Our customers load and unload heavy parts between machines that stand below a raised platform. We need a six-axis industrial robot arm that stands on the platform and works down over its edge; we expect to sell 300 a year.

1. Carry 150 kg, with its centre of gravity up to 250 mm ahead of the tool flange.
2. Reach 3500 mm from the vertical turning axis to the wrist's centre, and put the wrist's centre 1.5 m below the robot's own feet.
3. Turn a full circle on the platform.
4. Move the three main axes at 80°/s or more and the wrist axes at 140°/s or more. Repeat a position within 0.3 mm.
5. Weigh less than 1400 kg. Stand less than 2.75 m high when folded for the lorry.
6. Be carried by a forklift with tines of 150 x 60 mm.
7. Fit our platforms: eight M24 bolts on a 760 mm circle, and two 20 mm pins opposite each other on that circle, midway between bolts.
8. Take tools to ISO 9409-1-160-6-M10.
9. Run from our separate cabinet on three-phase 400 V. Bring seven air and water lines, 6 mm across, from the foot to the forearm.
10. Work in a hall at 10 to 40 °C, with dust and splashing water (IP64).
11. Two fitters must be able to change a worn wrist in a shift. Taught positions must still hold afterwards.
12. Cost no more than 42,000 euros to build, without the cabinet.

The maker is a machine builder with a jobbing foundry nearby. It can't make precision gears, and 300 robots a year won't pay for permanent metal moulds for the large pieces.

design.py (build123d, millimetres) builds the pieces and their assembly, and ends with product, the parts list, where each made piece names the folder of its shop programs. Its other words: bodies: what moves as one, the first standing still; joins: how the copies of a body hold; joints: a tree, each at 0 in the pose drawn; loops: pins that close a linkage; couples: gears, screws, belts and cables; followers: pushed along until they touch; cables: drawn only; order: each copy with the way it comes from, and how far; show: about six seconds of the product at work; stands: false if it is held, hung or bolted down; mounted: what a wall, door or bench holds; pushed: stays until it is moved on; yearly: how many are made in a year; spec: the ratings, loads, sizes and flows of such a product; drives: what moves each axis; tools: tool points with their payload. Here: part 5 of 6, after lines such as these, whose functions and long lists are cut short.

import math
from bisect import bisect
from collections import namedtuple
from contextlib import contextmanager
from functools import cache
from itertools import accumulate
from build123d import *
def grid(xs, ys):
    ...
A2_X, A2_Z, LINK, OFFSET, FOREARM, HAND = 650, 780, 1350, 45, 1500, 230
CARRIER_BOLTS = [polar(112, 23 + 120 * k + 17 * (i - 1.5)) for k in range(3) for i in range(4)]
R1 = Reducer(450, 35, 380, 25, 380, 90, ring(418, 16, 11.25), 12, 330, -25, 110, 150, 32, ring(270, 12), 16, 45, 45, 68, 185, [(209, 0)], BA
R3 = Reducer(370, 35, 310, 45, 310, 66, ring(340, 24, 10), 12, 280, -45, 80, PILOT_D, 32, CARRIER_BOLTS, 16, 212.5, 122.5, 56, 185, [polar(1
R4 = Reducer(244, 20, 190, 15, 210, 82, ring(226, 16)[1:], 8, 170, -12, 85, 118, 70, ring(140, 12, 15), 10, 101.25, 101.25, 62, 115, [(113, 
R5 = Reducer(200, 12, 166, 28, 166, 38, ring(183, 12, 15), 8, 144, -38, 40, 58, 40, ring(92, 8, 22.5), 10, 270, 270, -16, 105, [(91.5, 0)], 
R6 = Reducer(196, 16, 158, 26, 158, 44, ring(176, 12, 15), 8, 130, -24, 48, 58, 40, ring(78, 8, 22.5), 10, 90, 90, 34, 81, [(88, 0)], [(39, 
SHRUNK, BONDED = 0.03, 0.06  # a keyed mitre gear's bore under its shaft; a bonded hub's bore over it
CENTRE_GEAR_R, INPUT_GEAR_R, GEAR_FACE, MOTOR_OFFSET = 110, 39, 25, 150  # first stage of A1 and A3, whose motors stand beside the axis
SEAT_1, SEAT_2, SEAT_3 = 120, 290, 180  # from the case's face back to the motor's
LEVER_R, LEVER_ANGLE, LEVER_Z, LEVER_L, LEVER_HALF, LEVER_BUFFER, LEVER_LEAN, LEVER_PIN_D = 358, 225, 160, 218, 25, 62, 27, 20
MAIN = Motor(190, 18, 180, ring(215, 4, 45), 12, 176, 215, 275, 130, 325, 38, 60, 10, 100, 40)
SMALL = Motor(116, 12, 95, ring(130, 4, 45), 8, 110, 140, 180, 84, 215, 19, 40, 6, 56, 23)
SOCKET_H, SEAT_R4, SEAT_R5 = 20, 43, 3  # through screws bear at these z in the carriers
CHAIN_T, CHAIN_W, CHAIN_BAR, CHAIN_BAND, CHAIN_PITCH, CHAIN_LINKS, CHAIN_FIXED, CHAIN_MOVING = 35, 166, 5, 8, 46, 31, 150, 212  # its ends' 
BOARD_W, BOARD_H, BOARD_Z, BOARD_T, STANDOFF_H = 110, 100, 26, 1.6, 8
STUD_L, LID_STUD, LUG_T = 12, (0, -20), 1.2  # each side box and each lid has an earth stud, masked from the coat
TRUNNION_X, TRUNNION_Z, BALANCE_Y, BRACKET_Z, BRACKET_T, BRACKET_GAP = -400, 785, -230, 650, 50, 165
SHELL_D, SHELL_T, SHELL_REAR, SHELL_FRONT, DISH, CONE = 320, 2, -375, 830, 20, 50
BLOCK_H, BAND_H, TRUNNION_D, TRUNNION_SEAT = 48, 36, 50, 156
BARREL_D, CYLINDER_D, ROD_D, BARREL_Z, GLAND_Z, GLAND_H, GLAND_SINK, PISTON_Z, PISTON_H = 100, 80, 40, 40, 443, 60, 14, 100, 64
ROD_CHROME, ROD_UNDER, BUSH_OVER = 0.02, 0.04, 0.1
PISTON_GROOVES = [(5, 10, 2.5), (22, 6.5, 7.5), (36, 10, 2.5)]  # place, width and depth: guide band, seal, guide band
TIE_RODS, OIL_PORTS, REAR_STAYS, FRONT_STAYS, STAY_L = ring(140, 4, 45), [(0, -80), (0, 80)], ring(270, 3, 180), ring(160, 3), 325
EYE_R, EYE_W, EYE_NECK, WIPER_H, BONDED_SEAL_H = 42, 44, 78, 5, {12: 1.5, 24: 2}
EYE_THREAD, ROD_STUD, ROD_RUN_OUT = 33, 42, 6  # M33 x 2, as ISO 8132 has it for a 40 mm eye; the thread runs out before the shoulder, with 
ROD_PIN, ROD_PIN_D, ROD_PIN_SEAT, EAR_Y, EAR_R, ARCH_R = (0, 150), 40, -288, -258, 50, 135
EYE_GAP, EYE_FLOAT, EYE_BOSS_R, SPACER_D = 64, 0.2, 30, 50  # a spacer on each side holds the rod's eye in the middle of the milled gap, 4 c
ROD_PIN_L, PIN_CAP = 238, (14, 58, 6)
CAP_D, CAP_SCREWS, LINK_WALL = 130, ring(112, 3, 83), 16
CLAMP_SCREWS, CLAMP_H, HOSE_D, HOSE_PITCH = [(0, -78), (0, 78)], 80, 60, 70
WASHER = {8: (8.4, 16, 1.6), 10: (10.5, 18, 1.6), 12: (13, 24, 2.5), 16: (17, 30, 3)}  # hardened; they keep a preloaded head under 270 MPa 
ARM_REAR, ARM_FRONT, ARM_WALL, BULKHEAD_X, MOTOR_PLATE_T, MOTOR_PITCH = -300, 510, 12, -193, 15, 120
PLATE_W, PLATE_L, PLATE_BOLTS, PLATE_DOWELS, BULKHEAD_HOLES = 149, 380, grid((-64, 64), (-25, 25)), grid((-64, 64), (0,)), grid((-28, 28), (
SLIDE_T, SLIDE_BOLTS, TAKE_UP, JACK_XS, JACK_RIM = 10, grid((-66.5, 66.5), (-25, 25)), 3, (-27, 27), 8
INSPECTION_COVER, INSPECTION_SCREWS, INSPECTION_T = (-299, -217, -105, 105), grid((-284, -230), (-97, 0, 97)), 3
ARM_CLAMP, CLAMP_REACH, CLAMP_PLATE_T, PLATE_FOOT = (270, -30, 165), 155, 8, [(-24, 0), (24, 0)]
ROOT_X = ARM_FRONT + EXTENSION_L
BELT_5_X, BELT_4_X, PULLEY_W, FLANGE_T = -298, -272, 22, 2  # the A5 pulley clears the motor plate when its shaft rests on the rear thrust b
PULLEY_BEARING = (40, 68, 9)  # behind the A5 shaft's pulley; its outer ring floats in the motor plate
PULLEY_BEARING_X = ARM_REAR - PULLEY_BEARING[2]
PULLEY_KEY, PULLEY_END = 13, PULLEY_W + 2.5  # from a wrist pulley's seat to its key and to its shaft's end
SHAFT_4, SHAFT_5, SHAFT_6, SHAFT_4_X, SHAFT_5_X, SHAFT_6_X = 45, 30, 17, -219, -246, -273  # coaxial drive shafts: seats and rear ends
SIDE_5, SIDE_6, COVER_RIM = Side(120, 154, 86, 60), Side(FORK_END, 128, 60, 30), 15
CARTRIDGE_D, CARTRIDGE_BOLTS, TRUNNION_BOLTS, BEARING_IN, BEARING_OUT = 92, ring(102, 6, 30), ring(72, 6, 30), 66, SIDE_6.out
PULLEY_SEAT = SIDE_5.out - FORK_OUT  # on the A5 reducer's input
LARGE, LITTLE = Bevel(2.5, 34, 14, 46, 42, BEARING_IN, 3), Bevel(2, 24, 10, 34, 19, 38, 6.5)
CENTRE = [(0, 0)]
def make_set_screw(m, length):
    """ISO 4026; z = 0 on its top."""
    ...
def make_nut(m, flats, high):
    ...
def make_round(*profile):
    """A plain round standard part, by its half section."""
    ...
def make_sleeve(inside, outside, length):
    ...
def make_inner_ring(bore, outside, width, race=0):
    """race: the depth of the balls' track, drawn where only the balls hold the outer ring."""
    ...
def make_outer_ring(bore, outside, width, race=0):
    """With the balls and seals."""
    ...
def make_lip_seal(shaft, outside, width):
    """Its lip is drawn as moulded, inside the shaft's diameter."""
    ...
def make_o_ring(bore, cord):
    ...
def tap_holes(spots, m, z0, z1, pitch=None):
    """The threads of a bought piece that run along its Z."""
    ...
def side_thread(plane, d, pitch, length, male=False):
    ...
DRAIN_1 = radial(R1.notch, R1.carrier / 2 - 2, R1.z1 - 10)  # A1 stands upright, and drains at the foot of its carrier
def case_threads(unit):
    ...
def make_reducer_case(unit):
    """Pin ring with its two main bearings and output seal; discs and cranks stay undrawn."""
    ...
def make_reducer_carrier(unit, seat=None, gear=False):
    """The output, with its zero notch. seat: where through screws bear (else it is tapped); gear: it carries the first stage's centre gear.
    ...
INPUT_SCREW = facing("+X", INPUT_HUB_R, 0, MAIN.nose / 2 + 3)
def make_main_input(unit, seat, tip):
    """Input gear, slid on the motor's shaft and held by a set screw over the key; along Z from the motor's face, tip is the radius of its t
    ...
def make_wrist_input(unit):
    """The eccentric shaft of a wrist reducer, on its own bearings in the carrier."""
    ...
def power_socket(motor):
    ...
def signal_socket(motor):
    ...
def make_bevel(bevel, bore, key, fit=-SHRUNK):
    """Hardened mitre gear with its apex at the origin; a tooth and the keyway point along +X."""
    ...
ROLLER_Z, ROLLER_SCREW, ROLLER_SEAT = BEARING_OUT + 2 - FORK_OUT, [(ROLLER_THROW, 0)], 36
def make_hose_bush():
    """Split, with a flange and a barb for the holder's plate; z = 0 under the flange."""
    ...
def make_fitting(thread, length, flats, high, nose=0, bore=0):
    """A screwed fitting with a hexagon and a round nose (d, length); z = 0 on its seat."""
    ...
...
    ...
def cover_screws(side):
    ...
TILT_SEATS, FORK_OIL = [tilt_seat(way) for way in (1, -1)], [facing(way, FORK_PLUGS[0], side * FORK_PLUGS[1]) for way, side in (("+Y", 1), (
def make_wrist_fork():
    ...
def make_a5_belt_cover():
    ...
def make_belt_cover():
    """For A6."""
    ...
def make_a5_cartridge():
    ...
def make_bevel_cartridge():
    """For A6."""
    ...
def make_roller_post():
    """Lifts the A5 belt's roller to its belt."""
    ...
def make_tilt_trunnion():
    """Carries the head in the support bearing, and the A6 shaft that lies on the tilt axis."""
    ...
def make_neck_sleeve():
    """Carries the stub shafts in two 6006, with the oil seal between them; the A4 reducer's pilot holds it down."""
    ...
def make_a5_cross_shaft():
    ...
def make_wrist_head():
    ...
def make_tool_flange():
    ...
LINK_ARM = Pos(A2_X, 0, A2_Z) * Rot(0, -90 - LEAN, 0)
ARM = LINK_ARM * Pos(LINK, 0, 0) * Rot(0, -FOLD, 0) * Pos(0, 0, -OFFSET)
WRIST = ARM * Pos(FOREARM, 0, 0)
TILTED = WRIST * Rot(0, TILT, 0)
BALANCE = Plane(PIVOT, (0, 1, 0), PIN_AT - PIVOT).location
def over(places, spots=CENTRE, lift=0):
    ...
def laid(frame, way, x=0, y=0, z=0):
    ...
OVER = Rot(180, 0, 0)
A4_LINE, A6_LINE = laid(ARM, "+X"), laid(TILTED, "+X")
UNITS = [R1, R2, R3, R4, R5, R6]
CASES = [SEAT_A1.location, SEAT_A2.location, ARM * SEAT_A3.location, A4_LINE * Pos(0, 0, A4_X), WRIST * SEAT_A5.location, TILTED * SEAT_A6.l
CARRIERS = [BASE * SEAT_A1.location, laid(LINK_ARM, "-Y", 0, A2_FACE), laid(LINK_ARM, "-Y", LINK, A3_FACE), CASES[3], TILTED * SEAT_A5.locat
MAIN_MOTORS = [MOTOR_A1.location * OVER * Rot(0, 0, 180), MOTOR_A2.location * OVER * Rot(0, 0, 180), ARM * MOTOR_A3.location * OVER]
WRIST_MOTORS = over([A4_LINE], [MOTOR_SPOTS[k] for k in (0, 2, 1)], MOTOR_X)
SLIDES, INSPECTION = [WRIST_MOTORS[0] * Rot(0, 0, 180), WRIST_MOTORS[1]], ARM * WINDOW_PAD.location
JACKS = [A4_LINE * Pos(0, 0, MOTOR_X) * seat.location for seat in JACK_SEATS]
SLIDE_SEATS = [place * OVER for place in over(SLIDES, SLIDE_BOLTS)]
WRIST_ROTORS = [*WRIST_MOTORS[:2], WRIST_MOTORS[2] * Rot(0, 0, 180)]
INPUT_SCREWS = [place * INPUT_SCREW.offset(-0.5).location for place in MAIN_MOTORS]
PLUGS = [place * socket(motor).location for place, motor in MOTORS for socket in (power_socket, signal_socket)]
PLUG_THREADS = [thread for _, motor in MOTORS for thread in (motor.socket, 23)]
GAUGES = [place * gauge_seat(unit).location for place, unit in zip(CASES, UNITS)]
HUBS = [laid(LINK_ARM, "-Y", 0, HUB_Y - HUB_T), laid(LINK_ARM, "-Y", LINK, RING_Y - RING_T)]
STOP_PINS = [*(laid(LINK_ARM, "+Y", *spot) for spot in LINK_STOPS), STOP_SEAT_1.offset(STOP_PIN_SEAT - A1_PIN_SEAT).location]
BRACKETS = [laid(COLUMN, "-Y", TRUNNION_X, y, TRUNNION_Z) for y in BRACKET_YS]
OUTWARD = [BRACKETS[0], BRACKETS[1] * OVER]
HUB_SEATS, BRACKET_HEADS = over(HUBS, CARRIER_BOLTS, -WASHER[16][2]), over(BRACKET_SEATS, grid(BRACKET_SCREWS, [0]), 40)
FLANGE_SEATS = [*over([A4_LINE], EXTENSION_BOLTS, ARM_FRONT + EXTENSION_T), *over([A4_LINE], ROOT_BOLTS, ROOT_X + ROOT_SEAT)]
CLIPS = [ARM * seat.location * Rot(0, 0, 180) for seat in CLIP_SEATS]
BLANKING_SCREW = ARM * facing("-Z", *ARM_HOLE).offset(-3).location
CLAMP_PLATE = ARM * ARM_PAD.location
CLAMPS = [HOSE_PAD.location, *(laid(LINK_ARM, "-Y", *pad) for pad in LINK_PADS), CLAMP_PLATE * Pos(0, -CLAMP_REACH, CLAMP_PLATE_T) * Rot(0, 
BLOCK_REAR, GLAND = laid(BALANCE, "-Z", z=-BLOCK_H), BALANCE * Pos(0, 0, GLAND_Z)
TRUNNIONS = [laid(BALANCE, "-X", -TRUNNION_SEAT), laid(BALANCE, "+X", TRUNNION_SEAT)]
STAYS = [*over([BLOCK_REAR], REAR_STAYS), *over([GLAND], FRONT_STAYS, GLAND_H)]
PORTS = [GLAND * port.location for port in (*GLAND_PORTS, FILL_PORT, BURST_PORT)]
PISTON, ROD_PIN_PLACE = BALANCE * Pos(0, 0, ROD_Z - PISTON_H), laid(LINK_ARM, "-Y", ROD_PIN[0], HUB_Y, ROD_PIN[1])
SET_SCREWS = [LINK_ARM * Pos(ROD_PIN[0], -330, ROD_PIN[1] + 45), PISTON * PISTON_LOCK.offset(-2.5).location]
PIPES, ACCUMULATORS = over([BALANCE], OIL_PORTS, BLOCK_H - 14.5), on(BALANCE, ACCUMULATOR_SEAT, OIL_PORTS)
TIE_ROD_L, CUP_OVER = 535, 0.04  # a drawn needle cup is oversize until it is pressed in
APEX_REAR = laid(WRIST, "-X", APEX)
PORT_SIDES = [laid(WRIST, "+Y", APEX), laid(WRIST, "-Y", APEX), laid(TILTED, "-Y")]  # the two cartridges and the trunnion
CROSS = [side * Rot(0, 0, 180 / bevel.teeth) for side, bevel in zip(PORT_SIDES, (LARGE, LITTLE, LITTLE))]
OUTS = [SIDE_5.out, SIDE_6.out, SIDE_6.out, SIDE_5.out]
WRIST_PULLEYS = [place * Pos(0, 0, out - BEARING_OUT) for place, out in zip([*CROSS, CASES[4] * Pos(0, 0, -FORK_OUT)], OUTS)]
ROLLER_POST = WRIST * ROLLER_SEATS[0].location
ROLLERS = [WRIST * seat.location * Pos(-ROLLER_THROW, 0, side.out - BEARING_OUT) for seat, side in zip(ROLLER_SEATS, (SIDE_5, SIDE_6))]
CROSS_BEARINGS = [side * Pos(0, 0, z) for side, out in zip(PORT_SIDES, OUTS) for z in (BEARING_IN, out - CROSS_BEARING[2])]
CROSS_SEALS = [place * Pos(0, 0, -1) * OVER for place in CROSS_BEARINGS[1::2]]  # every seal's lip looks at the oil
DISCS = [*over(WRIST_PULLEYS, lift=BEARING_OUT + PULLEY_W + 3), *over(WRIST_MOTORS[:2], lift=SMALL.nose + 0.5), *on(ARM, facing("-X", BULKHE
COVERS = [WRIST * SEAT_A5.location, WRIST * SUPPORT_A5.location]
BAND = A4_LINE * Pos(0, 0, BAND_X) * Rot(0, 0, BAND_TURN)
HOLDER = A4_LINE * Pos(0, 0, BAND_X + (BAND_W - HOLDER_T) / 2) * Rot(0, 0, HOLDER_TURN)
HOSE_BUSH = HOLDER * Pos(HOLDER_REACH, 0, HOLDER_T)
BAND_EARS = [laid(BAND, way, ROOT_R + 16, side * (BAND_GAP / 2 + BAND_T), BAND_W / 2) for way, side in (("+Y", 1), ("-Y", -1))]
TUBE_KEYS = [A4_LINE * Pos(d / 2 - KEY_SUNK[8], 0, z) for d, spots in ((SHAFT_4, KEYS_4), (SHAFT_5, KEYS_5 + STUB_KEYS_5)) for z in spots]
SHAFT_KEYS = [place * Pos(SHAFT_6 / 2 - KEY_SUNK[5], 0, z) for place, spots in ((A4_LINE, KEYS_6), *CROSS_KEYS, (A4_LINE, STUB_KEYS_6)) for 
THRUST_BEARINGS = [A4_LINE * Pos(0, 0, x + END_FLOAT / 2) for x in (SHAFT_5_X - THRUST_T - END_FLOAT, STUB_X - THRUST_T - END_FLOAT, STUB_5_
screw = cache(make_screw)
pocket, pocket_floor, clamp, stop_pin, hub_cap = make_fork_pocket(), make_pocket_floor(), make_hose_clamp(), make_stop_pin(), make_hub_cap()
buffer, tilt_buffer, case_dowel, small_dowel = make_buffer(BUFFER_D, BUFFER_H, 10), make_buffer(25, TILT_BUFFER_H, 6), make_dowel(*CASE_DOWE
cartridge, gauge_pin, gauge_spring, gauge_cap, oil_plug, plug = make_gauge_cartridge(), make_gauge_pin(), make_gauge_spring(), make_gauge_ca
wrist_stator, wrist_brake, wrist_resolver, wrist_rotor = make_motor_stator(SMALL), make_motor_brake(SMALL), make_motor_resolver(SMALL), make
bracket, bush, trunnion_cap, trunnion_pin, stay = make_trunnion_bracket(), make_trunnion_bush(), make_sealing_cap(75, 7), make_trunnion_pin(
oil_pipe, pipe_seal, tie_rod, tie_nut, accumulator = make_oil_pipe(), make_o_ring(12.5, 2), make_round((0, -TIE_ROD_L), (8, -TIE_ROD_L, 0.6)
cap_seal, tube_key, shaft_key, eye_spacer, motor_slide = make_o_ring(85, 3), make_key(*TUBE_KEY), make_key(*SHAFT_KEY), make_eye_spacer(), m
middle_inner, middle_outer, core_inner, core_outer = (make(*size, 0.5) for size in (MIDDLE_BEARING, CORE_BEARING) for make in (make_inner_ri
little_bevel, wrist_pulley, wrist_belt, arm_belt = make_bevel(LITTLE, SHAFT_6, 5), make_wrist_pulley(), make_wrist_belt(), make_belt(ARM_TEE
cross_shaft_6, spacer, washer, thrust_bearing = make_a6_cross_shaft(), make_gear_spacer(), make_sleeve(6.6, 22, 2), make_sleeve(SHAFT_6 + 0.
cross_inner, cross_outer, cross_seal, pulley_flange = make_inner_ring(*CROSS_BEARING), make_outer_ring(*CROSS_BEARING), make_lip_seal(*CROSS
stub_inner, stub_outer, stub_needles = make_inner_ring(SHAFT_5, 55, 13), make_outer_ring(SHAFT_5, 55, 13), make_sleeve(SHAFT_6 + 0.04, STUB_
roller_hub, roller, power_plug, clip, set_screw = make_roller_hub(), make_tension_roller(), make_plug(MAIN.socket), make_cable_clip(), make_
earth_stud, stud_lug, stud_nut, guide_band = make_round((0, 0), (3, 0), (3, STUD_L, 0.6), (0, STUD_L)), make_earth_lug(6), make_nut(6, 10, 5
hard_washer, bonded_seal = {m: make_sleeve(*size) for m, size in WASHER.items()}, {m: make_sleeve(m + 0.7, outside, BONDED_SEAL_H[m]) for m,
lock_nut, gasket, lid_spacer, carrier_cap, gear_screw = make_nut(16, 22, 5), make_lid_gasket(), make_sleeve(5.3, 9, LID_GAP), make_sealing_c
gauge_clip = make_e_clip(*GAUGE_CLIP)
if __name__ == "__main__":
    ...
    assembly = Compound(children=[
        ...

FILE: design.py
        *[place * gear_screw for place in INPUT_SCREWS],  # Gear screw
        *[place * power_plug for place, thread in zip(PLUGS, PLUG_THREADS) if thread == MAIN.socket],  # Power plug
        *[place * plug for place, thread in zip(PLUGS, PLUG_THREADS) if thread != MAIN.socket],  # Motor plug
        *[place * cartridge for place in GAUGES],  # Gauge cartridge
        *[place * gauge_pin for place in GAUGES],  # Gauge pin
        *[place * gauge_spring for place in over(GAUGES, lift=2)],  # Gauge spring
        *[place * gauge_clip for place in over(GAUGES, lift=GAUGE_CLIP_Z)],  # Gauge clip
        *[place * gauge_cap for place in GAUGES],  # Gauge cap
        *[place * clamp for place in CLAMPS],  # Hose clamp
        *[place * screw(8, 40) for place in over(CLAMPS[:3], CLAMP_SCREWS, 22)],  # Clamp screw
        CLAMP_PLATE * make_clamp_plate(),  # Clamp plate-1
        *[place * screw(8, 20) for place in over([CLAMP_PLATE], PLATE_FOOT, CLAMP_PLATE_T)],  # Clamp plate screw
        *[place * screw(8, 30) for place in over(CLAMPS[3:], CLAMP_SCREWS, 22)],  # Arm clamp screw
        *[place * clip for place in CLIPS],  # Cable clip
        *[place * screw(6, 12, True) for place in over(CLIPS, lift=4)],  # Clip screw
        BLANKING_SCREW * make_set_screw(12, 12),  # Blanking screw-1

        *[place * bracket for place in BRACKETS],  # Trunnion bracket
        *[place * hard_washer[12] for place in BRACKET_HEADS],  # Bracket washer
        *[place * screw(12, 70) for place in over(BRACKET_HEADS, lift=WASHER[12][2])],  # Bracket screw
        *[place * bush for place in over(OUTWARD, lift=-16)],  # Trunnion bush
        *[place * trunnion_cap for place in over(OUTWARD, lift=16)],  # Trunnion cap
        BALANCE * make_trunnion_block(),  # Trunnion block-1
        *[place * trunnion_pin for place in TRUNNIONS],  # Trunnion pin
        BALANCE * make_barrel(),  # Barrel-1
        GLAND * Pos(0, 0, GLAND_SINK - 7) * make_o_ring(95, 3),  # Barrel seal-1
        GLAND * make_gland(),  # Gland-1
        GLAND * Pos(0, 0, GLAND_SINK + 8) * OVER * make_lip_seal(ROD_D, 50, 8),  # Rod seal-1
        GLAND * Pos(0, 0, GLAND_H - 30) * make_sleeve(ROD_D + BUSH_OVER, 44.06, 30 - WIPER_H),  # Rod bush-1
        GLAND * Pos(0, 0, GLAND_H - WIPER_H) * make_lip_seal(ROD_D, 48, WIPER_H),  # Wiper-1
        PORTS[0] * make_fitting(12, 8, 17, 6),  # Bleed plug-1
        *[place * bonded_seal[12] for place in PORTS[1:]],  # Port seal
        PORTS[1] * Pos(0, 0, BONDED_SEAL_H[12]) * make_fitting(12, 9, 19, 8, (40, 25)),  # Pressure gauge-1
        PORTS[2] * Pos(0, 0, BONDED_SEAL_H[12]) * make_fitting(12, 9, 19, 8, (12, 20)),  # Filling valve-1
        PORTS[3] * Pos(0, 0, BONDED_SEAL_H[12]) * make_fitting(12, 9, 19, 8, (16, 10)),  # Bursting disc-1
        *[place * oil_pipe for place in PIPES],  # Oil pipe
        *[place * Pos(0, 0, z) * pipe_seal for place in PIPES for z in (PIPE_GROOVE, OIL_PIPE_L - PIPE_GROOVE)],  # Pipe seal
        *[place * tie_rod for place in over([GLAND], TIE_RODS, 24)],  # Tie rod
        *[place * tie_nut for place in over([BLOCK_REAR], TIE_RODS)],  # Tie rod nut
        *[place * bonded_seal[24] for place in ACCUMULATORS],  # Accumulator seal
        *[place * accumulator for place in over(ACCUMULATORS, lift=BONDED_SEAL_H[24])],  # Accumulator
        PISTON * make_piston(),  # Piston-1
        PISTON * Pos(0, 0, PISTON_GROOVES[1][0] + 0.1) * make_piston_ring(PISTON_GROOVES[1], 1.8),  # Piston seal-1
        *[PISTON * Pos(0, 0, z + 0.1) * guide_band for z, _, _ in PISTON_GROOVES[::2]],  # Guide band
        BALANCE * Pos(0, 0, ROD_Z) * make_piston_rod(),  # Piston rod-1
        BALANCE * Pos(0, 0, ROD_Z + ROD_L + EYE_NECK) * make_rod_eye(),  # Rod eye-1
        *[place * stay for place in STAYS],  # Shell stay
        BALANCE * Pos(0, 0, SHELL_REAR + DISH) * make_rear_shell(),  # Rear shell-1
        BALANCE * Pos(0, 0, SHELL_REAR + SHELL_T) * make_rear_dish(),  # Rear dish-1
        BALANCE * Pos(0, 0, BAND_H) * make_front_shell(),  # Front shell-1
        laid(BALANCE, "-Z", z=SHELL_FRONT - SHELL_T) * make_front_dish(),  # Front dish-1
        *[place * screw(8, 16, True) for place in over(STAYS, lift=STAY_L + SHELL_T)],  # Shell screw

        LINK_ARM * make_link_arm(),  # Link arm-1
        *[place * hard_washer[16] for place in HUB_SEATS],  # Hub washer
        *[place * screw(16, 65) for place in over(HUBS, CARRIER_BOLTS)],  # Hub screw
        *[place * hub_cap for place in HUBS],  # Hub cap
        *[place * cap_seal for place in over(HUBS, lift=-7)],  # Cap seal
        *[place * screw(6, 20) for place in over(HUBS, CAP_SCREWS, 9)],  # Cap screw
        *[place * stop_pin for place in STOP_PINS],  # Stop pin
        ROD_PIN_PLACE * make_rod_pin(),  # Rod pin-1
        *[laid(LINK_ARM, way, ROD_PIN[0], BALANCE_Y + side * EYE_GAP / 2, ROD_PIN[1]) * eye_spacer for way, side in (("-Y", 1), ("+Y", -1))],  # Eye spacer
        ROD_PIN_PLACE * Pos(0, 0, ROD_PIN_L) * make_sleeve(*PIN_CAP),  # Pin cap-1
        ROD_PIN_PLACE * Pos(0, 0, ROD_PIN_L + PIN_CAP[2]) * screw(12, 20),  # Pin cap screw-1
        *[place * set_screw for place in SET_SCREWS],  # Set screw

        ARM * make_arm(),  # Arm-1
        CASES[2] * make_reducer_case(R3),  # A3 reducer case-1
        CARRIERS[2] * make_reducer_carrier(R3, gear=True),  # A3 reducer carrier-1
        MAIN_MOTORS[2] * make_main_input(R3, SEAT_3, INPUT_GEAR_R),  # A3 input gear-1
        A4_LINE * Pos(0, 0, MOTOR_X) * make_motor_plate(),  # Motor plate-1
        *[place * OVER * screw(8, 20) for place in over([A4_LINE], PLATE_BOLTS, MOTOR_X + 9)],  # Motor plate screw
        *[place * motor_slide for place in SLIDES],  # Motor slide
        *[place * hard_washer[8] for place in SLIDE_SEATS],  # Slide washer
        *[place * screw(8, 30) for place in over(SLIDE_SEATS, lift=WASHER[8][2])],  # Slide screw
        *[place * screw(6, 20) for place in over(JACKS, grid(JACK_XS, (0,)))],  # Jack screw
        INSPECTION * make_inspection_cover(),  # Inspection cover-1
        *[place * screw(5, 12, True) for place in over([INSPECTION], INSPECTION_SCREWS, INSPECTION_T)],  # Inspection screw
        *[place * wrist_stator for place in WRIST_MOTORS],  # Wrist motor stator
        *[place * wrist_rotor for place in WRIST_ROTORS],  # Wrist motor rotor
        *[place * wrist_brake for place in WRIST_MOTORS],  # Wrist motor brake
        *[place * wrist_resolver for place in WRIST_MOTORS],  # Wrist motor resolver
        *[place * OVER * screw(8, 20) for place in over(WRIST_MOTORS[:2], SMALL.bolts, -SMALL.plate)],  # Wrist motor screw
        *[place * OVER * screw(8, 25) for place in over(WRIST_MOTORS[2:], SMALL.bolts, -SMALL.plate)],  # A6 motor screw
        WRIST_MOTORS[0] * make_a4_motor_pulley(),  # A4 motor pulley-1
        WRIST_MOTORS[1] * make_a5_motor_pulley(),  # A5 motor pulley-1
        A4_LINE * make_a4_shaft_pulley(),  # A4 shaft pulley-1
        A4_LINE * make_a5_shaft_pulley(),  # A5 shaft pulley-1
        A4_LINE * make_motor_coupling(),  # Motor coupling-1
        *[place * thrust_bearing for place in THRUST_BEARINGS],  # Thrust bearing
        *[A4_LINE * Pos(0, 0, x + 1) * Rot(0, 0, turn) * arm_belt for x, turn in ((BELT_4_X, -90), (BELT_5_X, 90))],  # Arm belt
        A4_LINE * make_a4_shaft(),  # A4 shaft-1
        A4_LINE * make_a5_shaft(),  # A5 shaft-1
        A4_LINE * make_a6_shaft(),  # A6 shaft-1

        A4_LINE * make_a5_stub(),  # A5 stub-1
        A4_LINE * make_a6_stub(),  # A6 stub-1
        A4_LINE * make_a5_coupling(),  # A5 coupling-1
        A4_LINE * make_a6_coupling(),  # A6 coupling-1
        *[place * tube_key for place in TUBE_KEYS],  # Tube key
        *[place * shaft_key for place in SHAFT_KEYS],  # Shaft key
        *[A4_LINE * Pos(0, 0, x) * middle_inner for x in MIDDLE_XS],  # Middle bearing inner
        *[A4_LINE * Pos(0, 0, x) * middle_outer for x in MIDDLE_XS],  # Middle bearing outer
        *[A4_LINE * Pos(0, 0, x) * core_inner for x in CORE_XS],  # Core bearing inner
        *[A4_LINE * Pos(0, 0, x) * core_outer for x in CORE_XS],  # Core bearing outer
        A4_LINE * Pos(0, 0, PULLEY_BEARING_X) * make_inner_ring(*PULLEY_BEARING, 1.5),  # Pulley bearing inner-1
        A4_LINE * Pos(0, 0, PULLEY_BEARING_X) * make_outer_ring(*PULLEY_BEARING, 1.5),  # Pulley bearing outer-1
        A4_LINE * Pos(0, 0, BULKHEAD_X) * make_inner_ring(SHAFT_4, 75, 16),  # A4 shaft bearing inner-1
        A4_LINE * Pos(0, 0, BULKHEAD_X) * make_outer_ring(SHAFT_4, 75, 16),  # A4 shaft bearing outer-1
        A4_LINE * Pos(0, 0, SHAFT_4_X) * make_sleeve(SHAFT_5 + 0.04, 37 + CUP_OVER, NEEDLE_W),  # Rear needle bearing-1
        *[A4_LINE * Pos(0, 0, x) * stub_needles for x in (STUB_5_END - NEEDLE_W - 1, STUB_X + 1)],  # Front needle bearing
        A4_LINE * Pos(0, 0, STUB_5_END - NEEDLE_W - 5) * make_round((9.2, 0), (11.5, 0, 0.3), (11.5, 3), (10.5, 3), (10.5, 1), (9.8, 1), (9.2, 2.8), (8.3, 2.2)),  # Stub seal-1
        A4_LINE * Pos(0, 0, ARM_FRONT) * make_arm_extension(),  # Arm extension-1
        *[place * hard_washer[10] for place in FLANGE_SEATS],  # Flange washer
        *[place * screw(10, 45) for place in over(FLANGE_SEATS[:16], lift=WASHER[10][2])],  # Extension screw
        A4_LINE * Pos(0, 0, ROOT_X) * make_wrist_root(),  # Wrist root-1
        *[place * screw(10, 60) for place in over(FLANGE_SEATS[16:], lift=WASHER[10][2])],  # Root screw
        BAND * make_hose_band(),  # Hose band-1
        HOLDER * make_hose_holder(),  # Hose holder-1
        HOSE_BUSH * make_hose_bush(),  # Hose bush-1
        BAND_EARS[0] * screw(6, 16),  # Band screw-1
        BAND_EARS[1] * make_nut(6, 10, 5.2),  # Band nut-1

        CASES[3] * make_reducer_case(R4),  # A4 reducer case-1
        CARRIERS[3] * make_reducer_carrier(R4, SEAT_R4),  # A4 reducer carrier-1
        CASES[3] * make_wrist_input(R4),  # A4 reducer input-1
        *[place * screw(8, 35) for place in over(CASES[3:4], R4.case_bolts, R4.thick)],  # A4 case screw
        *[place * OVER * screw(10, 60) for place in over(CARRIERS[3:4], R4.out_bolts, SEAT_R4)],  # A4 carrier screw
        WRIST * make_wrist_fork(),  # Wrist fork-1
        laid(WRIST, "+X") * make_neck_sleeve(),  # Neck sleeve-1
        *[A4_LINE * Pos(0, 0, x) * stub_inner for x in STUB_BEARINGS],  # A5 shaft bearing inner
        *[A4_LINE * Pos(0, 0, x) * stub_outer for x in STUB_BEARINGS],  # A5 shaft bearing outer
        A4_LINE * Pos(0, 0, STUB_BEARINGS[0] - 8) * make_lip_seal(SHAFT_5, 47, 7),  # Neck seal-1
        APEX_REAR * make_bevel(LARGE, SHAFT_5, 8, BONDED),  # A5 driving bevel-1
        CROSS[0] * make_bevel(LARGE, SHAFT_6, 5),  # A5 driven bevel-1
        *[place * little_bevel for place in (APEX_REAR, *CROSS[1:], A6_LINE)],  # A6 bevel
        PORT_SIDES[0] * make_a5_cartridge(),  # A5 cartridge-1
        PORT_SIDES[1] * make_bevel_cartridge(),  # Bevel cartridge-1
        *[place * screw(5, 25) for place in over(PORT_SIDES[:2], CARTRIDGE_BOLTS, BEARING_OUT - 6)],  # Cartridge screw
        CROSS[0] * make_a5_cross_shaft(),  # A5 cross shaft-1
        *[place * cross_shaft_6 for place in CROSS[1:]],  # A6 cross shaft
        *[place * spacer for place in CROSS[1:]],  # Gear spacer
        *[place * cross_inner for place in CROSS_BEARINGS],  # Cross bearing inner
        *[place * cross_outer for place in CROSS_BEARINGS],  # Cross bearing outer
        *[place * cross_seal for place in CROSS_SEALS],  # Cross seal
        *[place * wrist_pulley for place in WRIST_PULLEYS],  # Wrist pulley
        *[place * pulley_flange for place in DISCS[:4]],  # Pulley flange
        *[place * washer for place in DISCS[4:]],  # End washer
        *[place * screw(6, 12, True) for place in over(DISCS, lift=2)],  # End screw
        *[place * Pos(0, 0, out + 4) * wrist_belt for place, out in zip(PORT_SIDES[:2], OUTS)],  # Wrist belt
        ROLLER_POST * make_roller_post(),  # Roller post-1
        *[place * roller_hub for place in ROLLERS],  # Roller hub
        *[place * roller for place in over(ROLLERS, lift=ROLLER_Z)],  # Tension roller
        ROLLERS[0] * Pos(*ROLLER_SCREW[0], ROLLER_SEAT) * screw(8, 80),  # A5 roller screw-1
        ROLLERS[1] * Pos(*ROLLER_SCREW[0], ROLLER_SEAT) * screw(8, 50),  # A6 roller screw-1
        *[WRIST * seat.location * tilt_buffer for seat in TILT_SEATS],  # Tilt buffer
        COVERS[0] * make_a5_belt_cover(),  # A5 belt cover-1
        COVERS[1] * make_belt_cover(),  # Belt cover-1
        *[place * screw(5, 70) for place in over(COVERS[:1], cover_screws(SIDE_5), SIDE_5.seat)],  # A5 cover screw
        *[place * screw(5, 40) for place in over(COVERS[1:], cover_screws(SIDE_6), SIDE_6.seat)],  # Cover screw
        CASES[4] * make_reducer_case(R5),  # A5 reducer case-1
        CARRIERS[4] * make_reducer_carrier(R5, SEAT_R5),  # A5 reducer carrier-1
        CASES[4] * make_wrist_input(R5),  # A5 reducer input-1
        *[place * screw(8, 25) for place in over(CASES[4:5], R5.case_bolts, R5.thick)],  # A5 case screw
        *[place * screw(10, 60) for place in over(CARRIERS[4:5], R5.out_bolts, SEAT_R5)],  # A5 carrier screw
        TILTED * make_wrist_head(),  # Wrist head-1
        PORT_SIDES[2] * make_tilt_trunnion(),  # Tilt trunnion-1
        *[place * screw(6, 60) for place in over(PORT_SIDES[2:], TRUNNION_BOLTS, BEARING_OUT - 8)],  # Trunnion screw
        COVERS[1] * Pos(0, 0, -18) * make_inner_ring(85, 120, 18, 2),  # Support bearing inner-1
        COVERS[1] * Pos(0, 0, -18) * make_outer_ring(85, 120, 18, 2),  # Support bearing outer-1
        CASES[5] * make_reducer_case(R6),  # A6 reducer case-1
        CARRIERS[5] * make_reducer_carrier(R6),  # A6 reducer carrier-1
        CASES[5] * make_wrist_input(R6),  # A6 reducer input-1
        A6_LINE * Pos(0, 0, 46) * make_inner_ring(25, 52, 15),  # A6 input bearing inner-1
        A6_LINE * Pos(0, 0, 46) * make_outer_ring(25, 52, 15),  # A6 input bearing outer-1
        *[place * screw(8, 30) for place in over(CASES[5:], R6.case_bolts, R6.thick)],  # A6 case screw
        A6_LINE * make_tool_flange(),  # Tool flange-1
        *[place * screw(10, 30) for place in over([A6_LINE], R6.out_bolts, HAND - 19)],  # Flange screw
    ])


# ---------------------------------------------------------------- the product


def point(place, x=0, y=0, z=0):
    return [round(v, 3) for v in (place * Pos(x, y, z)).position]


def heading(place, x=0, y=0, z=1):
    return [round(v, 6) + 0.0 for v in ((place * Pos(x, y, z)).position - place.position).normalized()]


def copies(name, first=1, last=None):
    return [f"{name}-{k}" for k in range(first, (last or first) + 1)]


def each(number, *names):
    return [f"{name}-{number}" for name in names]


def made(folder, material, finish, **more):
    return {"folder": folder, "material": material, "finish": finish, **more}


def unit_part(name, grams, finish="steel", threads=(), material="steel"):
    return {"bought": name, "material": material, "finish": finish, "grams": grams, **({"threads": list(threads)} if threads else {})}


def stud(d, pitch, z0, z1):
    return {"male": True, "d": d, "pitch": pitch, "from": [0, 0, z0], "to": [0, 0, z1]}


def carrier_taps(unit):
    drain = [side_thread(DRAIN_1, 12, 1.5, 13)] if unit is R1 else []
    return tap_holes(unit.out_bolts, unit.out_m, unit.z1, unit.z1 - 2.2 * unit.out_m) + drain


def socket_thread(plane, d=23):
    return [side_thread(plane, d, 1 if d == 23 else 1.5, 11, True)]


ORANGE, BLACK, GREY = "#f2701d paint", "#1b1b1d paint", "#a4a8ab paint"
A356, ALU, SHEET, MILD, C45, FREE, ALLOY = "aluminium A356", "aluminium 6061-T6", "steel DC01", "mild steel S235", "steel C45", "free-cutting steel 11SMnPb30", "alloy steel 42CrMo4"
MAIN_MOTOR = "AC servomotor 400 V, 5.2 kW at 3000 rpm, 36 Nm at standstill, with 24 V brake and resolver, oil-tight at the shaft"
WRIST_MOTOR = "AC servomotor 400 V, 1.9 kW at 3000 rpm, 11 Nm at standstill, with 24 V brake and resolver"
REDUCERS = [f"cycloidal reducer {unit.flange} mm, ratio {unit.ratio}, {rated} Nm, main bearings for {tilt} Nm"
            for unit, rated, tilt in zip(UNITS, (4900, 7000, 4900, 1100, 900, 780), (20000, 15000, 11000, 4000, 2800, 2000))]
TENSIONER = "eccentric belt tensioner with toothed roller HTD 8M z24, 22 wide"
CHAIN = f"energy chain 25 x 150, R75 with reverse bend, {CHAIN_LINKS} links of {CHAIN_PITCH}, with separators, end brackets and strain relief combs"
# The aluminium castings are used in temper T6
# Screws are of class 10.9, set screws 45H; all get medium threadlocker, the end screws on the turning shafts too.
SCREWS = {"Shroud screw": "ISO7380 M6x10", "Floor screw": "ISO4762 M8x16", "Box screw": "ISO7380 M5x8", "Connector screw": "ISO4762 M4x12", "Board screw": "ISO4762 M3x6",
          "A1 carrier screw": "ISO4762 M16x65", "A1 case screw": "ISO4762 M12x60", "Hatch screw": "ISO7380 M6x12", "Pocket screw": "ISO4762 M12x25", "Case screw": "ISO4762 M12x60",
          "Stop block screw": "ISO4762 M12x90", "Main motor screw": "ISO4762 M12x40", "Clamp screw": "ISO4762 M8x40", "Bracket screw": "ISO4762 M12x70", "Shell screw": "ISO7380 M8x16",
          "Hub screw": "ISO4762 M16x65", "Cap screw": "ISO4762 M6x20", "Set screw": "ISO4026 M10x25", "Motor plate screw": "ISO4762 M8x20", "Wrist motor screw": "ISO4762 M8x20",
          "Extension screw": "ISO4762 M10x45", "Root screw": "ISO4762 M10x60", "Band screw": "ISO4762 M6x16", "A4 case screw": "ISO4762 M8x35", "A4 carrier screw": "ISO4762 M10x60",
          "Cartridge screw": "ISO4762 M5x25", "End screw": "ISO7380 M6x12", "Cover screw": "ISO4762 M5x40", "A5 case screw": "ISO4762 M8x25", "A5 carrier screw": "ISO4762 M10x60",
          "Trunnion screw": "ISO4762 M6x60", "A6 case screw": "ISO4762 M8x30", "Flange screw": "ISO4762 M10x30", "Clamp plate screw": "ISO4762 M8x20", "Arm clamp screw": "ISO4762 M8x30",
          "Panel screw": "ISO7380 M5x10", "Earth screw": "ISO4762 M8x12", "Gear screw": "ISO4026 M6x8", "Tie bracket screw": "ISO7380 M5x12", "Clip screw": "ISO7380 M6x12",
          "Blanking screw": "ISO4026 M12x12", "A5 roller screw": "ISO4762 M8x80", "A6 roller screw": "ISO4762 M8x50", "A5 cover screw": "ISO4762 M5x70", "Drum screw": "ISO4762 M8x20",
          "Chain screw": "ISO7380 M5x12", "A6 motor screw": "ISO4762 M8x25", "Slide screw": "ISO4762 M8x30", "Jack screw": "ISO4762 M6x20", "Inspection screw": "ISO7380 M5x12",
          "Pin cap screw": "ISO4762 M12x20"}
PAINTED_OVER = ("Case screw", "Hub screw", "Cap screw", "Extension screw", "A4 case screw", "Cover screw", "A5 cover screw", "A6 case screw", "Hub washer", "Stop block screw", "Pin cap screw")
STANDARD = {"Clinch nut": "CLINCH M5", "Connector nut": "ISO4032 M4", "Band nut": "ISO4032 M6", "Tie rod nut": "ISO4032 M16", "Tie rod": f"ROD M16x{TIE_ROD_L}", "Standoff": f"STANDOFF M3x{STANDOFF_H}",
            "Dowel": "ISO2338 16x40", "A1 case seal": "ORING 375x3", "Case seal": "ORING 305x3", "Cap seal": "ORING 85x3", "Barrel seal": "ORING 95x3", "Pipe seal": "ORING 12.5x2", "A2 case seal": "ORING 330x3",
            "Case dowel": "ISO2338 10x40", "Small dowel": "ISO2338 8x20", "Lever pin": f"ISO2338 {LEVER_PIN_D}x80", "Hub washer": "ISO7089 M16", "Bracket washer": "ISO7089 M12",
            "Earth stud": f"STUD M6x{STUD_L}", "Stud nut": "ISO4032 M6", "Chain nut": "CLINCH M5", "Slide washer": "ISO7089 M8", "Gauge clip": f"DIN6799 {GAUGE_CLIP[0]}",
            "Cross bearing inner": "BEARING 6203", "Cross bearing outer": "BEARING 6203", "A6 input bearing inner": "BEARING 6205", "A6 input bearing outer": "BEARING 6205"}
BALL_BEARINGS = {"A4 shaft bearing": ("6009-2RS 45 x 75 x 16", 70, 175), "A5 shaft bearing": ("6006-2RS 30 x 55 x 13", 35, 85), "Support bearing": ("61917-2RS 85 x 120 x 18", 180, 370),
                 "Stem bearing": ("6007 35 x 62 x 14", 45, 110), "Pulley bearing": ("16008-2Z 40 x 68 x 9", 42, 88), "Middle bearing": ("61706-2Z 30 x 37 x 4", 3, 5),
                 "Core bearing": ("61703-2Z 17 x 23 x 4", 1.5, 2.5)}

PIECES = {
    "Base frame": made("base_frame", "ductile iron", ORANGE),
    "Base shroud": made("base_shroud", SHEET, BLACK),
    "Loop floor": made("loop_floor", SHEET, BLACK),
    "Tie bracket": made("tie_bracket", MILD, "zinc steel"),
    "Loop drum": made("loop_drum", SHEET, BLACK),
    "Drum flange": made("drum_flange", MILD, BLACK),
    "Drum ledge": made("drum_ledge", SHEET, BLACK),
    "Stop lever": made("stop_lever", "structural steel S355", "blackened steel"),
    "Box floor": made("box_floor", MILD, BLACK),
    "Box body": made("box_body", SHEET, BLACK),
    "Box hood": made("box_hood", SHEET, BLACK),
    "Blanking plate": made("blanking_plate", SHEET, BLACK),
    "Connector plate": made("connector_plate", "aluminium 5052-H32", "aluminium"),
    "Power box": made("power_box", SHEET, BLACK),
    "Data box": made("data_box", SHEET, BLACK),
    "Side box end": made("side_box_end", SHEET, BLACK),
    "Side box lid": made("side_box_lid", SHEET, BLACK),
    "Resolver board": made("resolver_board", "FR4", "green"),
    "Column": made("column", A356, ORANGE),
    "Hatch cover": made("hatch_cover", "aluminium 5052-H32", GREY),
    "Fork pocket": made("fork_pocket", MILD, "zinc steel"),
    "Pocket floor": made("pocket_floor", MILD, "zinc steel"),
    "Stop block": made("stop_block", "structural steel S355", ORANGE),
    "A2 stop block": made("a2_stop_block", "structural steel S355", ORANGE),
    "Stop pin": made("stop_pin", ALLOY, "blackened steel"),
    "Gauge cartridge": made("gauge_cartridge", "stainless steel 303", "stainless steel", threads=[stud(12, 1, -2, -8), stud(12, 1, 9, 16.5)]),
    "Gauge pin": made("gauge_pin", "stainless steel 420", "stainless steel"),
    "Gauge spring": made("gauge_spring", "stainless steel 304", "stainless steel"),
    "Gauge cap": made("gauge_cap", "acetal (POM)", "black plastic", threads=tap_holes(CENTRE, 12, 7, 17.5, 1)),
    "Trunnion bracket": made("trunnion_bracket", A356, ORANGE),
    "Trunnion cap": unit_part("sealing cap 75 x 7 NBR", 35, "black rubber", material="rubber NBR"),
    "Trunnion block": made("trunnion_block", ALU, BLACK, threads=tap_holes(REAR_STAYS, 8, -BLOCK_H, 16 - BLOCK_H) + tap_holes(OIL_PORTS, 24, 1 - BLOCK_H, 21 - BLOCK_H, 1.5)),
    "Trunnion pin": made("trunnion_pin", ALLOY, "blackened steel"),
    "Barrel": made("barrel", "structural steel S355", "blackened steel"),
    "Gland": made("gland", C45, "blackened steel", threads=[*tap_holes(FRONT_STAYS, 8, GLAND_H, GLAND_H - 16), *tap_holes(TIE_RODS, 16, 0, 28), *(side_thread(port, 12, 1, 10) for port in (*GLAND_PORTS, FILL_PORT, BURST_PORT))]),
    "Oil pipe": made("oil_pipe", "stainless steel 304", "stainless steel"),
    "Piston": made("piston", "cast iron", "cast iron", threads=tap_holes(CENTRE, 24, PISTON_H, PISTON_H - 32, 2)),
    "Piston rod": made("piston_rod", C45, "chrome", threads=[stud(24, 2, -4, -29), stud(EYE_THREAD, 2, ROD_L + ROD_RUN_OUT, ROD_L + ROD_STUD)]),
    "Shell stay": made("shell_stay", FREE, "zinc steel", threads=[stud(8, 1.25, -2.5, -13)]),
    "Rear shell": made("rear_shell", SHEET, BLACK),
    "Rear dish": made("rear_dish", SHEET, BLACK),
    "Front shell": made("front_shell", SHEET, BLACK),
    "Front dish": made("front_dish", SHEET, BLACK),
    "Link arm": made("link_arm", A356, ORANGE),
    "Hub cap": made("hub_cap", ALU, ORANGE),
    "Rod pin": made("rod_pin", ALLOY, "blackened steel"),
    "Arm": made("arm", A356, ORANGE),
    "Clamp plate": made("clamp_plate", MILD, BLACK),
    "Motor plate": made("motor_plate", ALU, ORANGE),
    "A4 motor pulley": made("a4_motor_pulley", C45, "blackened steel"),
    "A5 motor pulley": made("a5_motor_pulley", C45, "blackened steel"),
    "A4 shaft pulley": made("a4_shaft_pulley", C45, "blackened steel"),
    "A5 shaft pulley": made("a5_shaft_pulley", C45, "blackened steel"),
    "Wrist pulley": made("wrist_pulley", C45, "blackened steel"),
    "Motor coupling": made("motor_coupling", C45, "blackened steel"),
    "A4 shaft": made("a4_shaft", ALLOY, "steel"),
    "A5 shaft": made("a5_shaft", ALLOY, "steel"),
    "A6 shaft": made("a6_shaft", ALLOY, "steel"),
    "A5 stub": made("a5_stub", ALLOY, "steel"),
    "A6 stub": made("a6_stub", ALLOY, "steel"),
    "A5 coupling": made("a5_coupling", C45, "blackened steel"),
    "A6 coupling": made("a6_coupling", C45, "blackened steel"),
    "Motor slide": made("motor_slide", MILD, ORANGE),
    "Inspection cover": made("inspection_cover", "aluminium 5052-H32", ORANGE),
    "Arm extension": made("arm_extension", A356, ORANGE),
    "Wrist root": made("wrist_root", ALU, ORANGE),
    "Hose band": made("hose_band", SHEET, BLACK),
    "Hose holder": made("hose_holder", MILD, BLACK),
    "Wrist fork": made("wrist_fork", A356, ORANGE),
    "Neck sleeve": made("neck_sleeve", ALU, "aluminium"),
    "Bevel cartridge": made("bevel_cartridge", ALU, "aluminium"),
    "A5 cartridge": made("a5_cartridge", ALU, "aluminium"),
    "Roller post": made("roller_post", FREE, "blackened steel"),
    "A5 cross shaft": made("a5_cross_shaft", ALLOY, "blackened steel"),
    "A6 cross shaft": made("a6_cross_shaft", ALLOY, "blackened steel"),
    "Gear spacer": made("gear_spacer", FREE, "blackened steel"),
    "Belt cover": made("belt_cover", A356, ORANGE),
    "A5 belt cover": made("a5_belt_cover", A356, ORANGE),
    "Wrist head": made("wrist_head", A356, ORANGE),
    "Tilt trunnion": made("tilt_trunnion", C45, "blackened steel"),
    "Tool flange": made("tool_flange", C45, "blackened steel"),
    "Pulley flange": made("pulley_flange", SHEET, "zinc steel"),
    "Guard ring": made("guard_ring", SHEET, BLACK),
    "Guard tube": made("guard_tube", SHEET, BLACK),
    "Lid gasket": made("lid_gasket", "foam", "black foam"),
    "Eye spacer": made("eye_spacer", C45, "blackened steel"),
    **{name: {"bought": size, **({"finish": ORANGE} if name in PAINTED_OVER else {})} for name, size in {**SCREWS, **STANDARD}.items()},
    **{f"{name} {part}": unit_part(f"ball bearing {size}", grams) for name, (size, *masses) in BALL_BEARINGS.items() for part, grams in zip(("inner", "outer"), masses)},
    **{f"A{k + 1} reducer case": unit_part(REDUCERS[k], grams, ORANGE, case_threads(UNITS[k])) for k, grams in enumerate((31000, 28000, 17000, 6000, 3500, 3800))},
    **{f"A{k + 1} reducer carrier": unit_part(REDUCERS[k], grams, ORANGE, carrier_taps(UNITS[k]) if k in (0, 1, 2, 5) else ()) for k, grams in enumerate((60000, 64000, 39000, 8000, 7400, 5000))},
    **{f"A{k + 1} input gear": unit_part(REDUCERS[k], grams, threads=[side_thread(INPUT_SCREW, 6, 1, 7.7)]) for k, grams in enumerate((1600, 2700, 2700))},
    **{f"A{k + 4} reducer input": unit_part(REDUCERS[k + 3], grams, threads=tap_holes(CENTRE, 6, PULLEY_SEAT + PULLEY_END, PULLEY_SEAT + 6) if k == 1 else ()) for k, grams in enumerate((1800, 900, 1200))},
    "Main motor stator": unit_part(MAIN_MOTOR, 15000, BLACK),
    "Main motor rotor": unit_part(MAIN_MOTOR, 6800),
    "Main motor brake": unit_part(MAIN_MOTOR, 3300, BLACK, socket_thread(power_socket(MAIN), MAIN.socket)),
    "Main motor resolver": unit_part(MAIN_MOTOR, 900, BLACK, socket_thread(signal_socket(MAIN))),
    "Wrist motor stator": unit_part(WRIST_MOTOR, 5000, BLACK),
    "Wrist motor rotor": unit_part(WRIST_MOTOR, 2100, threads=tap_holes(CENTRE, 6, SMALL.nose, SMALL.nose - 18)),
    "Wrist motor brake": unit_part(WRIST_MOTOR, 1200, BLACK, socket_thread(power_socket(SMALL))),
    "Wrist motor resolver": unit_part(WRIST_MOTOR, 400, BLACK, socket_thread(signal_socket(SMALL))),
    "Motor plug": unit_part("keyed circular plug M23, 630 V 28 A", 110, "nickel", tap_holes(CENTRE, 23, -10, 0, 1), "zinc"),
    "Power plug": unit_part("keyed circular plug M40, 630 V 70 A", 380, "nickel", tap_holes(CENTRE, MAIN.socket, -10, 0, 1.5), "zinc"),
    "Heavy connector": unit_part("Han 24 B bulkhead connector with levers, 690 V insert: 9 contacts of 70 A, 9 of 25 A, 12 for brakes, and earth", 520, "aluminium", material="aluminium"),
    "Data connector": unit_part("Han 24 B bulkhead connector with levers, screened signal insert", 400, "aluminium", material="aluminium"),
    "Bulkhead coupling": unit_part("bulkhead air coupling M16 x 1.5", 45, "nickel", [stud(16, 1.5, 0, -12)], "brass"),
    "Lock nut": unit_part("lock nut M16 x 1.5", 8, "nickel", tap_holes(CENTRE, 16, 0, 5, 1.5), "brass"),
    "Power grommet": unit_part("split cable entry grommet 76 x 56 EPDM, 7 cables", 28, "black rubber", material="rubber EPDM"),
    "Data grommet": unit_part("split cable entry grommet 76 x 56 EPDM, 6 cables", 30, "black rubber", material="rubber EPDM"),
    "Tunnel grommet": unit_part("edge grommet 120 x 59 EPDM", 11, "black rubber", material="rubber EPDM"),
    "Lid spacer": unit_part("spacer 5.3 x 9 x 2", 0.6, "zinc steel"),
    "Earth lug": unit_part("right-angle ring lug M8, 6 mm2", 6, "tin", material="copper"),
    "Stud lug": unit_part("right-angle ring lug M6, 6 mm2", 5, "tin", material="copper"),
    "Carrier cap": unit_part("sealing cap 32 x 7 NBR", 8, "black rubber", material="rubber NBR"),
    "Oil plug": unit_part("magnetic screw plug DIN 908 M12 x 1.5 with soft seal", 12, "zinc steel", [stud(12, 1.5, 0, -11)]),
    "Neck seal": unit_part("radial shaft seal 30 x 47 x 7 FKM", 15, "black rubber", material="rubber FKM"),
    "Cross seal": unit_part("radial shaft seal 22 x 35 x 7 FKM", 9, "black rubber", material="rubber FKM"),
    "Stub seal": unit_part("sealing ring for needle bearings G 17 x 23 x 3", 1.3, "black rubber", material="rubber NBR"),
    "Input seal": unit_part("radial shaft seal 35 x 62 x 7 FKM", 28, "black rubber", material="rubber FKM"),
    "Rod seal": unit_part("rod seal 40 x 50 x 8 polyurethane, 400 bar", 6, "black rubber", material="rubber AU"),
    "Wiper": unit_part("cased rod wiper 40 x 48 x 5", 6, "black rubber", material="rubber AU"),
    "Piston seal": unit_part("compact piston seal 80 x 65 x 6.3, polyurethane on an energiser, 400 bar", 12, "black rubber", material="rubber AU"),
    "Guide band": unit_part("split piston guide band 80 x 75 x 9.7", 8, "black plastic", material="acetal (POM)"),
    "Port seal": unit_part("bonded seal M12, 12.7 x 18 x 1.5", 1.3, "zinc steel"),
    "Accumulator seal": unit_part("bonded seal M24, 24.7 x 32 x 2", 4.5, "zinc steel"),
    "Buffer": unit_part("polyurethane stop buffer 40 x 30 with M10 stud", 75, "black rubber", [stud(10, 1.5, 0, -12)], "rubber AU"),
    "Tilt buffer": unit_part("polyurethane stop buffer 25 x 12 with M6 stud", 16, "black rubber", [stud(6, 1, 0, -8)], "rubber AU"),
    "Chain outer run": unit_part(CHAIN, 950, "black plastic", material="PA6-GF30"),
    "Chain inner run": unit_part(CHAIN, 750, "black plastic", material="PA6-GF30"),
    "Hose bush": unit_part("split sliding bush for 60 mm conduit, for a 76 hole", 30, "black rubber", material="rubber EPDM"),
    "Cable clip": unit_part("cable clip for a 50 mm bundle", 18, "black plastic", material="PA6"),
    "Hose clamp": unit_part("twin clamp for 60 mm conduit", 190, "black plastic", material="PA6"),
    "Trunnion bush": unit_part("flanged plain bearing 50 x 55 x 35", 180, "bronze", material="bronze"),
    "Rod bush": unit_part("plain bearing 40 D8 x 44 x 25", 50, "bronze", material="bronze"),
    "Rod eye": unit_part("rod end 40 mm, M33 x 2, 100 kN, with clamping neck", 1500, "zinc steel", tap_holes(CENTRE, EYE_THREAD, ROD_RUN_OUT - EYE_NECK, ROD_STUD + 2 - EYE_NECK, 2)),
    "Accumulator": unit_part("diaphragm accumulator 2.3 l, 330 bar, nitrogen", 7000, BLACK, [stud(24, 1.5, 0, -18)]),
    "Bleed plug": unit_part("screw plug M12 x 1 with soft seal, 400 bar", 18, "zinc steel", [stud(12, 1, 0, -8)]),
    "Pressure gauge": unit_part("pressure gauge 40 mm, 400 bar, M12 x 1", 90, "stainless steel", [stud(12, 1, 0, -9)]),
    "Filling valve": unit_part("non-return filling valve M12 x 1, 400 bar", 40, "zinc steel", [stud(12, 1, 0, -9)]),
    "Bursting disc": unit_part("bursting disc in a screw plug M12 x 1, 300 bar +-5%", 35, "stainless steel", [stud(12, 1, 0, -9)]),
    "Rear needle bearing": unit_part("needle bearing HK3012", 23),
    "Front needle bearing": unit_part("needle bearing HK1712", 12),
    "Thrust bearing": unit_part("needle thrust bearing AXK 1730 with two AS washers", 12),
    "Roller hub": unit_part(TENSIONER, 260),
    "Tension roller": unit_part(TENSIONER, 320),
    "Flange washer": unit_part("hardened washer ISO 7092 10.5 x 18 x 1.6", 2, ORANGE),
    "Tube key": unit_part("low parallel key DIN 6885-3 A 8 x 5 x 18", 5),
    "Shaft key": unit_part("parallel key DIN 6885 A 5 x 5 x 14", 3),
    "Pin cap": unit_part("washer DIN 1052 14 x 58 x 6", 117, ORANGE),
    "End washer": unit_part("washer DIN 440 R 6.6 x 22 x 2", 5, "zinc steel"),
    "Arm belt": unit_part("toothed belt HTD 480-8M-20", 55, "black rubber", material="rubber CR"),
    "Wrist belt": unit_part("toothed belt HTD 640-8M-20", 72, "black rubber", material="rubber CR"),
    "A5 driving bevel": unit_part("hardened and ground mitre gear m2.5 z34, bore 30", 450),
    "A5 driven bevel": unit_part("hardened and ground mitre gear m2.5 z34, bore 17", 540),
    "A6 bevel": unit_part("hardened and ground mitre gear m2 z24, bore 17", 150),
}


def gauge_set(k):
    return each(k, "Gauge cartridge", "Gauge pin", "Gauge spring", "Gauge clip", "Gauge cap")


PLUG_NAMES = [*(name for k in (1, 2, 3) for name in each(k, "Power plug", "Motor plug")), *copies("Motor plug", 4, 9)]


def motor_body(kind, k):
    first = 2 * k - 2 + 6 * (kind == "Wrist")
    screws = copies("A6 motor screw", 1, 4) if (kind, k) == ("Wrist", 3) else copies(f"{kind} motor screw", 4 * k - 3, 4 * k)
    return [*each(k, f"{kind} motor stator", f"{kind} motor brake", f"{kind} motor resolver"), *screws, *PLUG_NAMES[first:first + 2]]


# for A2 and A3: the seal under the case, the stop block, its screws and the case's other screws
CASE_PARTS = [("A2 case seal-1", "A2 stop block-1", copies("Stop block screw", 1, 10), copies("Case screw", 1, 14)), ("Case seal-1", "Stop block-1", copies("Stop block screw", 11, 18), copies("Case screw", 15, 30))]


def stop_set(k):
    seal, block, under, beside = CASE_PARTS[k - 1]
    return [seal, block, *under, *beside, *copies("Buffer", 2 * k - 1, 2 * k), f"Case dowel-{k + 1}"]


def shaft_end(k):
    return [f"Pulley flange-{k}" if k < 5 else f"End washer-{k - 4}", f"End screw-{k}"]


def cross_set(k):
    return [*copies("Cross bearing inner", 2 * k - 1, 2 * k), *copies("Shaft key", 2 * k + 1, 2 * k + 2), f"Wrist pulley-{k}", *shaft_end(k)]


# Reducers A1 to A3 and the mitre gears in the fork and the head run in oil; the wrist's reducers are sealed in grease.
# Motor flanges, motor plate and slides, inspection and belt covers, neck sleeve, cartridges, trunnion and the head's two reducers are set in flange sealant.
BODIES = {
    "base": ["Base frame-1"],
    "stop lever": ["Stop lever-1", *copies("Buffer", 5, 6)],
    "column": [*each(1, "Column", "Hatch cover", "A1 reducer case", "A1 case seal", "Case dowel", "Drum flange", "Loop drum", "Drum ledge", "A2 reducer case", "Input seal", "Stem bearing outer", "Guard ring", "Guard tube",
                     "Hose clamp", "Oil plug"), "Stop pin-3", *copies("A1 case screw", 1, 16), *copies("Hatch screw", 1, 6),
               *copies("Drum screw", 1, 4), "Chain inner run-1", *copies("Chain screw", 4, 6), *copies("Chain nut", 4, 6),
               *(name for k in (1, 2) for name in each(k, "Fork pocket", "Pocket floor", "Trunnion bracket", "Trunnion bush", "Trunnion cap", "Clamp screw") + gauge_set(k) + motor_body("Main", k)),
               *copies("Pocket screw", 1, 16), *copies("Bracket screw", 1, 6), *copies("Bracket washer", 1, 6), *copies("Dowel", 4, 7), *copies("Oil plug", 3, 4), *stop_set(1)],
    "A1 rotor": ["Main motor rotor-1", "A1 input gear-1", "Gear screw-1"],
    "A2 rotor": ["Main motor rotor-2", "A2 input gear-1", "Gear screw-2", "Stem bearing inner-1"],
    "cylinder": [*each(1, "Trunnion block", "Barrel", "Barrel seal", "Gland", "Rod seal", "Rod bush", "Wiper", "Bleed plug", "Pressure gauge", "Filling valve", "Bursting disc", "Rear shell", "Rear dish", "Front shell", "Front dish"),
                 *(name for k in (1, 2) for name in each(k, "Trunnion pin", "Oil pipe", "Accumulator", "Accumulator seal")), *copies("Port seal", 1, 3),
                 *(name for k in (1, 2, 3, 4) for name in each(k, "Pipe seal", "Tie rod", "Tie rod nut")), *copies("Shell stay", 1, 6), *copies("Shell screw", 1, 6)],
    "rod": [*each(1, "Piston rod", "Piston", "Piston seal", "Rod eye"), *copies("Guide band", 1, 2), "Set screw-2"],
    "link arm": [*each(1, "Link arm", "A2 reducer carrier", "A3 reducer carrier", "Rod pin", "Set screw", "Pin cap", "Pin cap screw"),
                 *(name for k in (1, 2) for name in each(k, "Hub cap", "Cap seal", "Stop pin", "Eye spacer")), *copies("Carrier cap", 2, 3),
                 *copies("Hub screw", 1, 24), *copies("Hub washer", 1, 24), *copies("Cap screw", 1, 6), *copies("Dowel", 2, 3), *copies("Hose clamp", 2, 3), *copies("Clamp screw", 3, 6)],
    "arm": [*each(1, "Arm", "A3 reducer case", "Motor plate", "Arm extension", "Wrist root", "Hose band", "Hose holder", "Hose bush", "Band screw", "Band nut", "A4 reducer case", "A4 shaft bearing outer", "Small dowel",
                  "Blanking screw", "Clamp plate", "Pulley bearing outer", "Inspection cover"), *stop_set(2), *gauge_set(3), *gauge_set(4), *motor_body("Main", 3), *(name for k in (1, 2, 3) for name in motor_body("Wrist", k)), *copies("Oil plug", 5, 6),
            *copies("Motor slide", 1, 2), *copies("Slide washer", 1, 8), *copies("Slide screw", 1, 8), *copies("Jack screw", 1, 4), *copies("Inspection screw", 1, 6),
            *copies("Motor plate screw", 1, 4), *copies("Extension screw", 1, 16), *copies("Root screw", 1, 16), *copies("Flange washer", 1, 32), *copies("Small dowel", 7, 10), *copies("A4 case screw", 1, 15), "Hose clamp-4",
            *(name for k in (1, 2) for name in each(k, "Arm belt", "Clamp plate screw", "Arm clamp screw", "Cable clip", "Clip screw")), *shaft_end(7), *shaft_end(8)],
    "A3 rotor": ["Main motor rotor-3", "A3 input gear-1", "Gear screw-3"],
    "A4 rotor": ["Wrist motor rotor-1", "A4 motor pulley-1", *shaft_end(5)],
    "A5 rotor": ["Wrist motor rotor-2", "A5 motor pulley-1", *shaft_end(6)],
    "A4 shaft": [*each(1, "A4 shaft", "A4 shaft pulley", "A4 shaft bearing inner", "Rear needle bearing", "A4 reducer input"), *copies("Tube key", 1, 2), *copies("Middle bearing outer", 1, 2)],
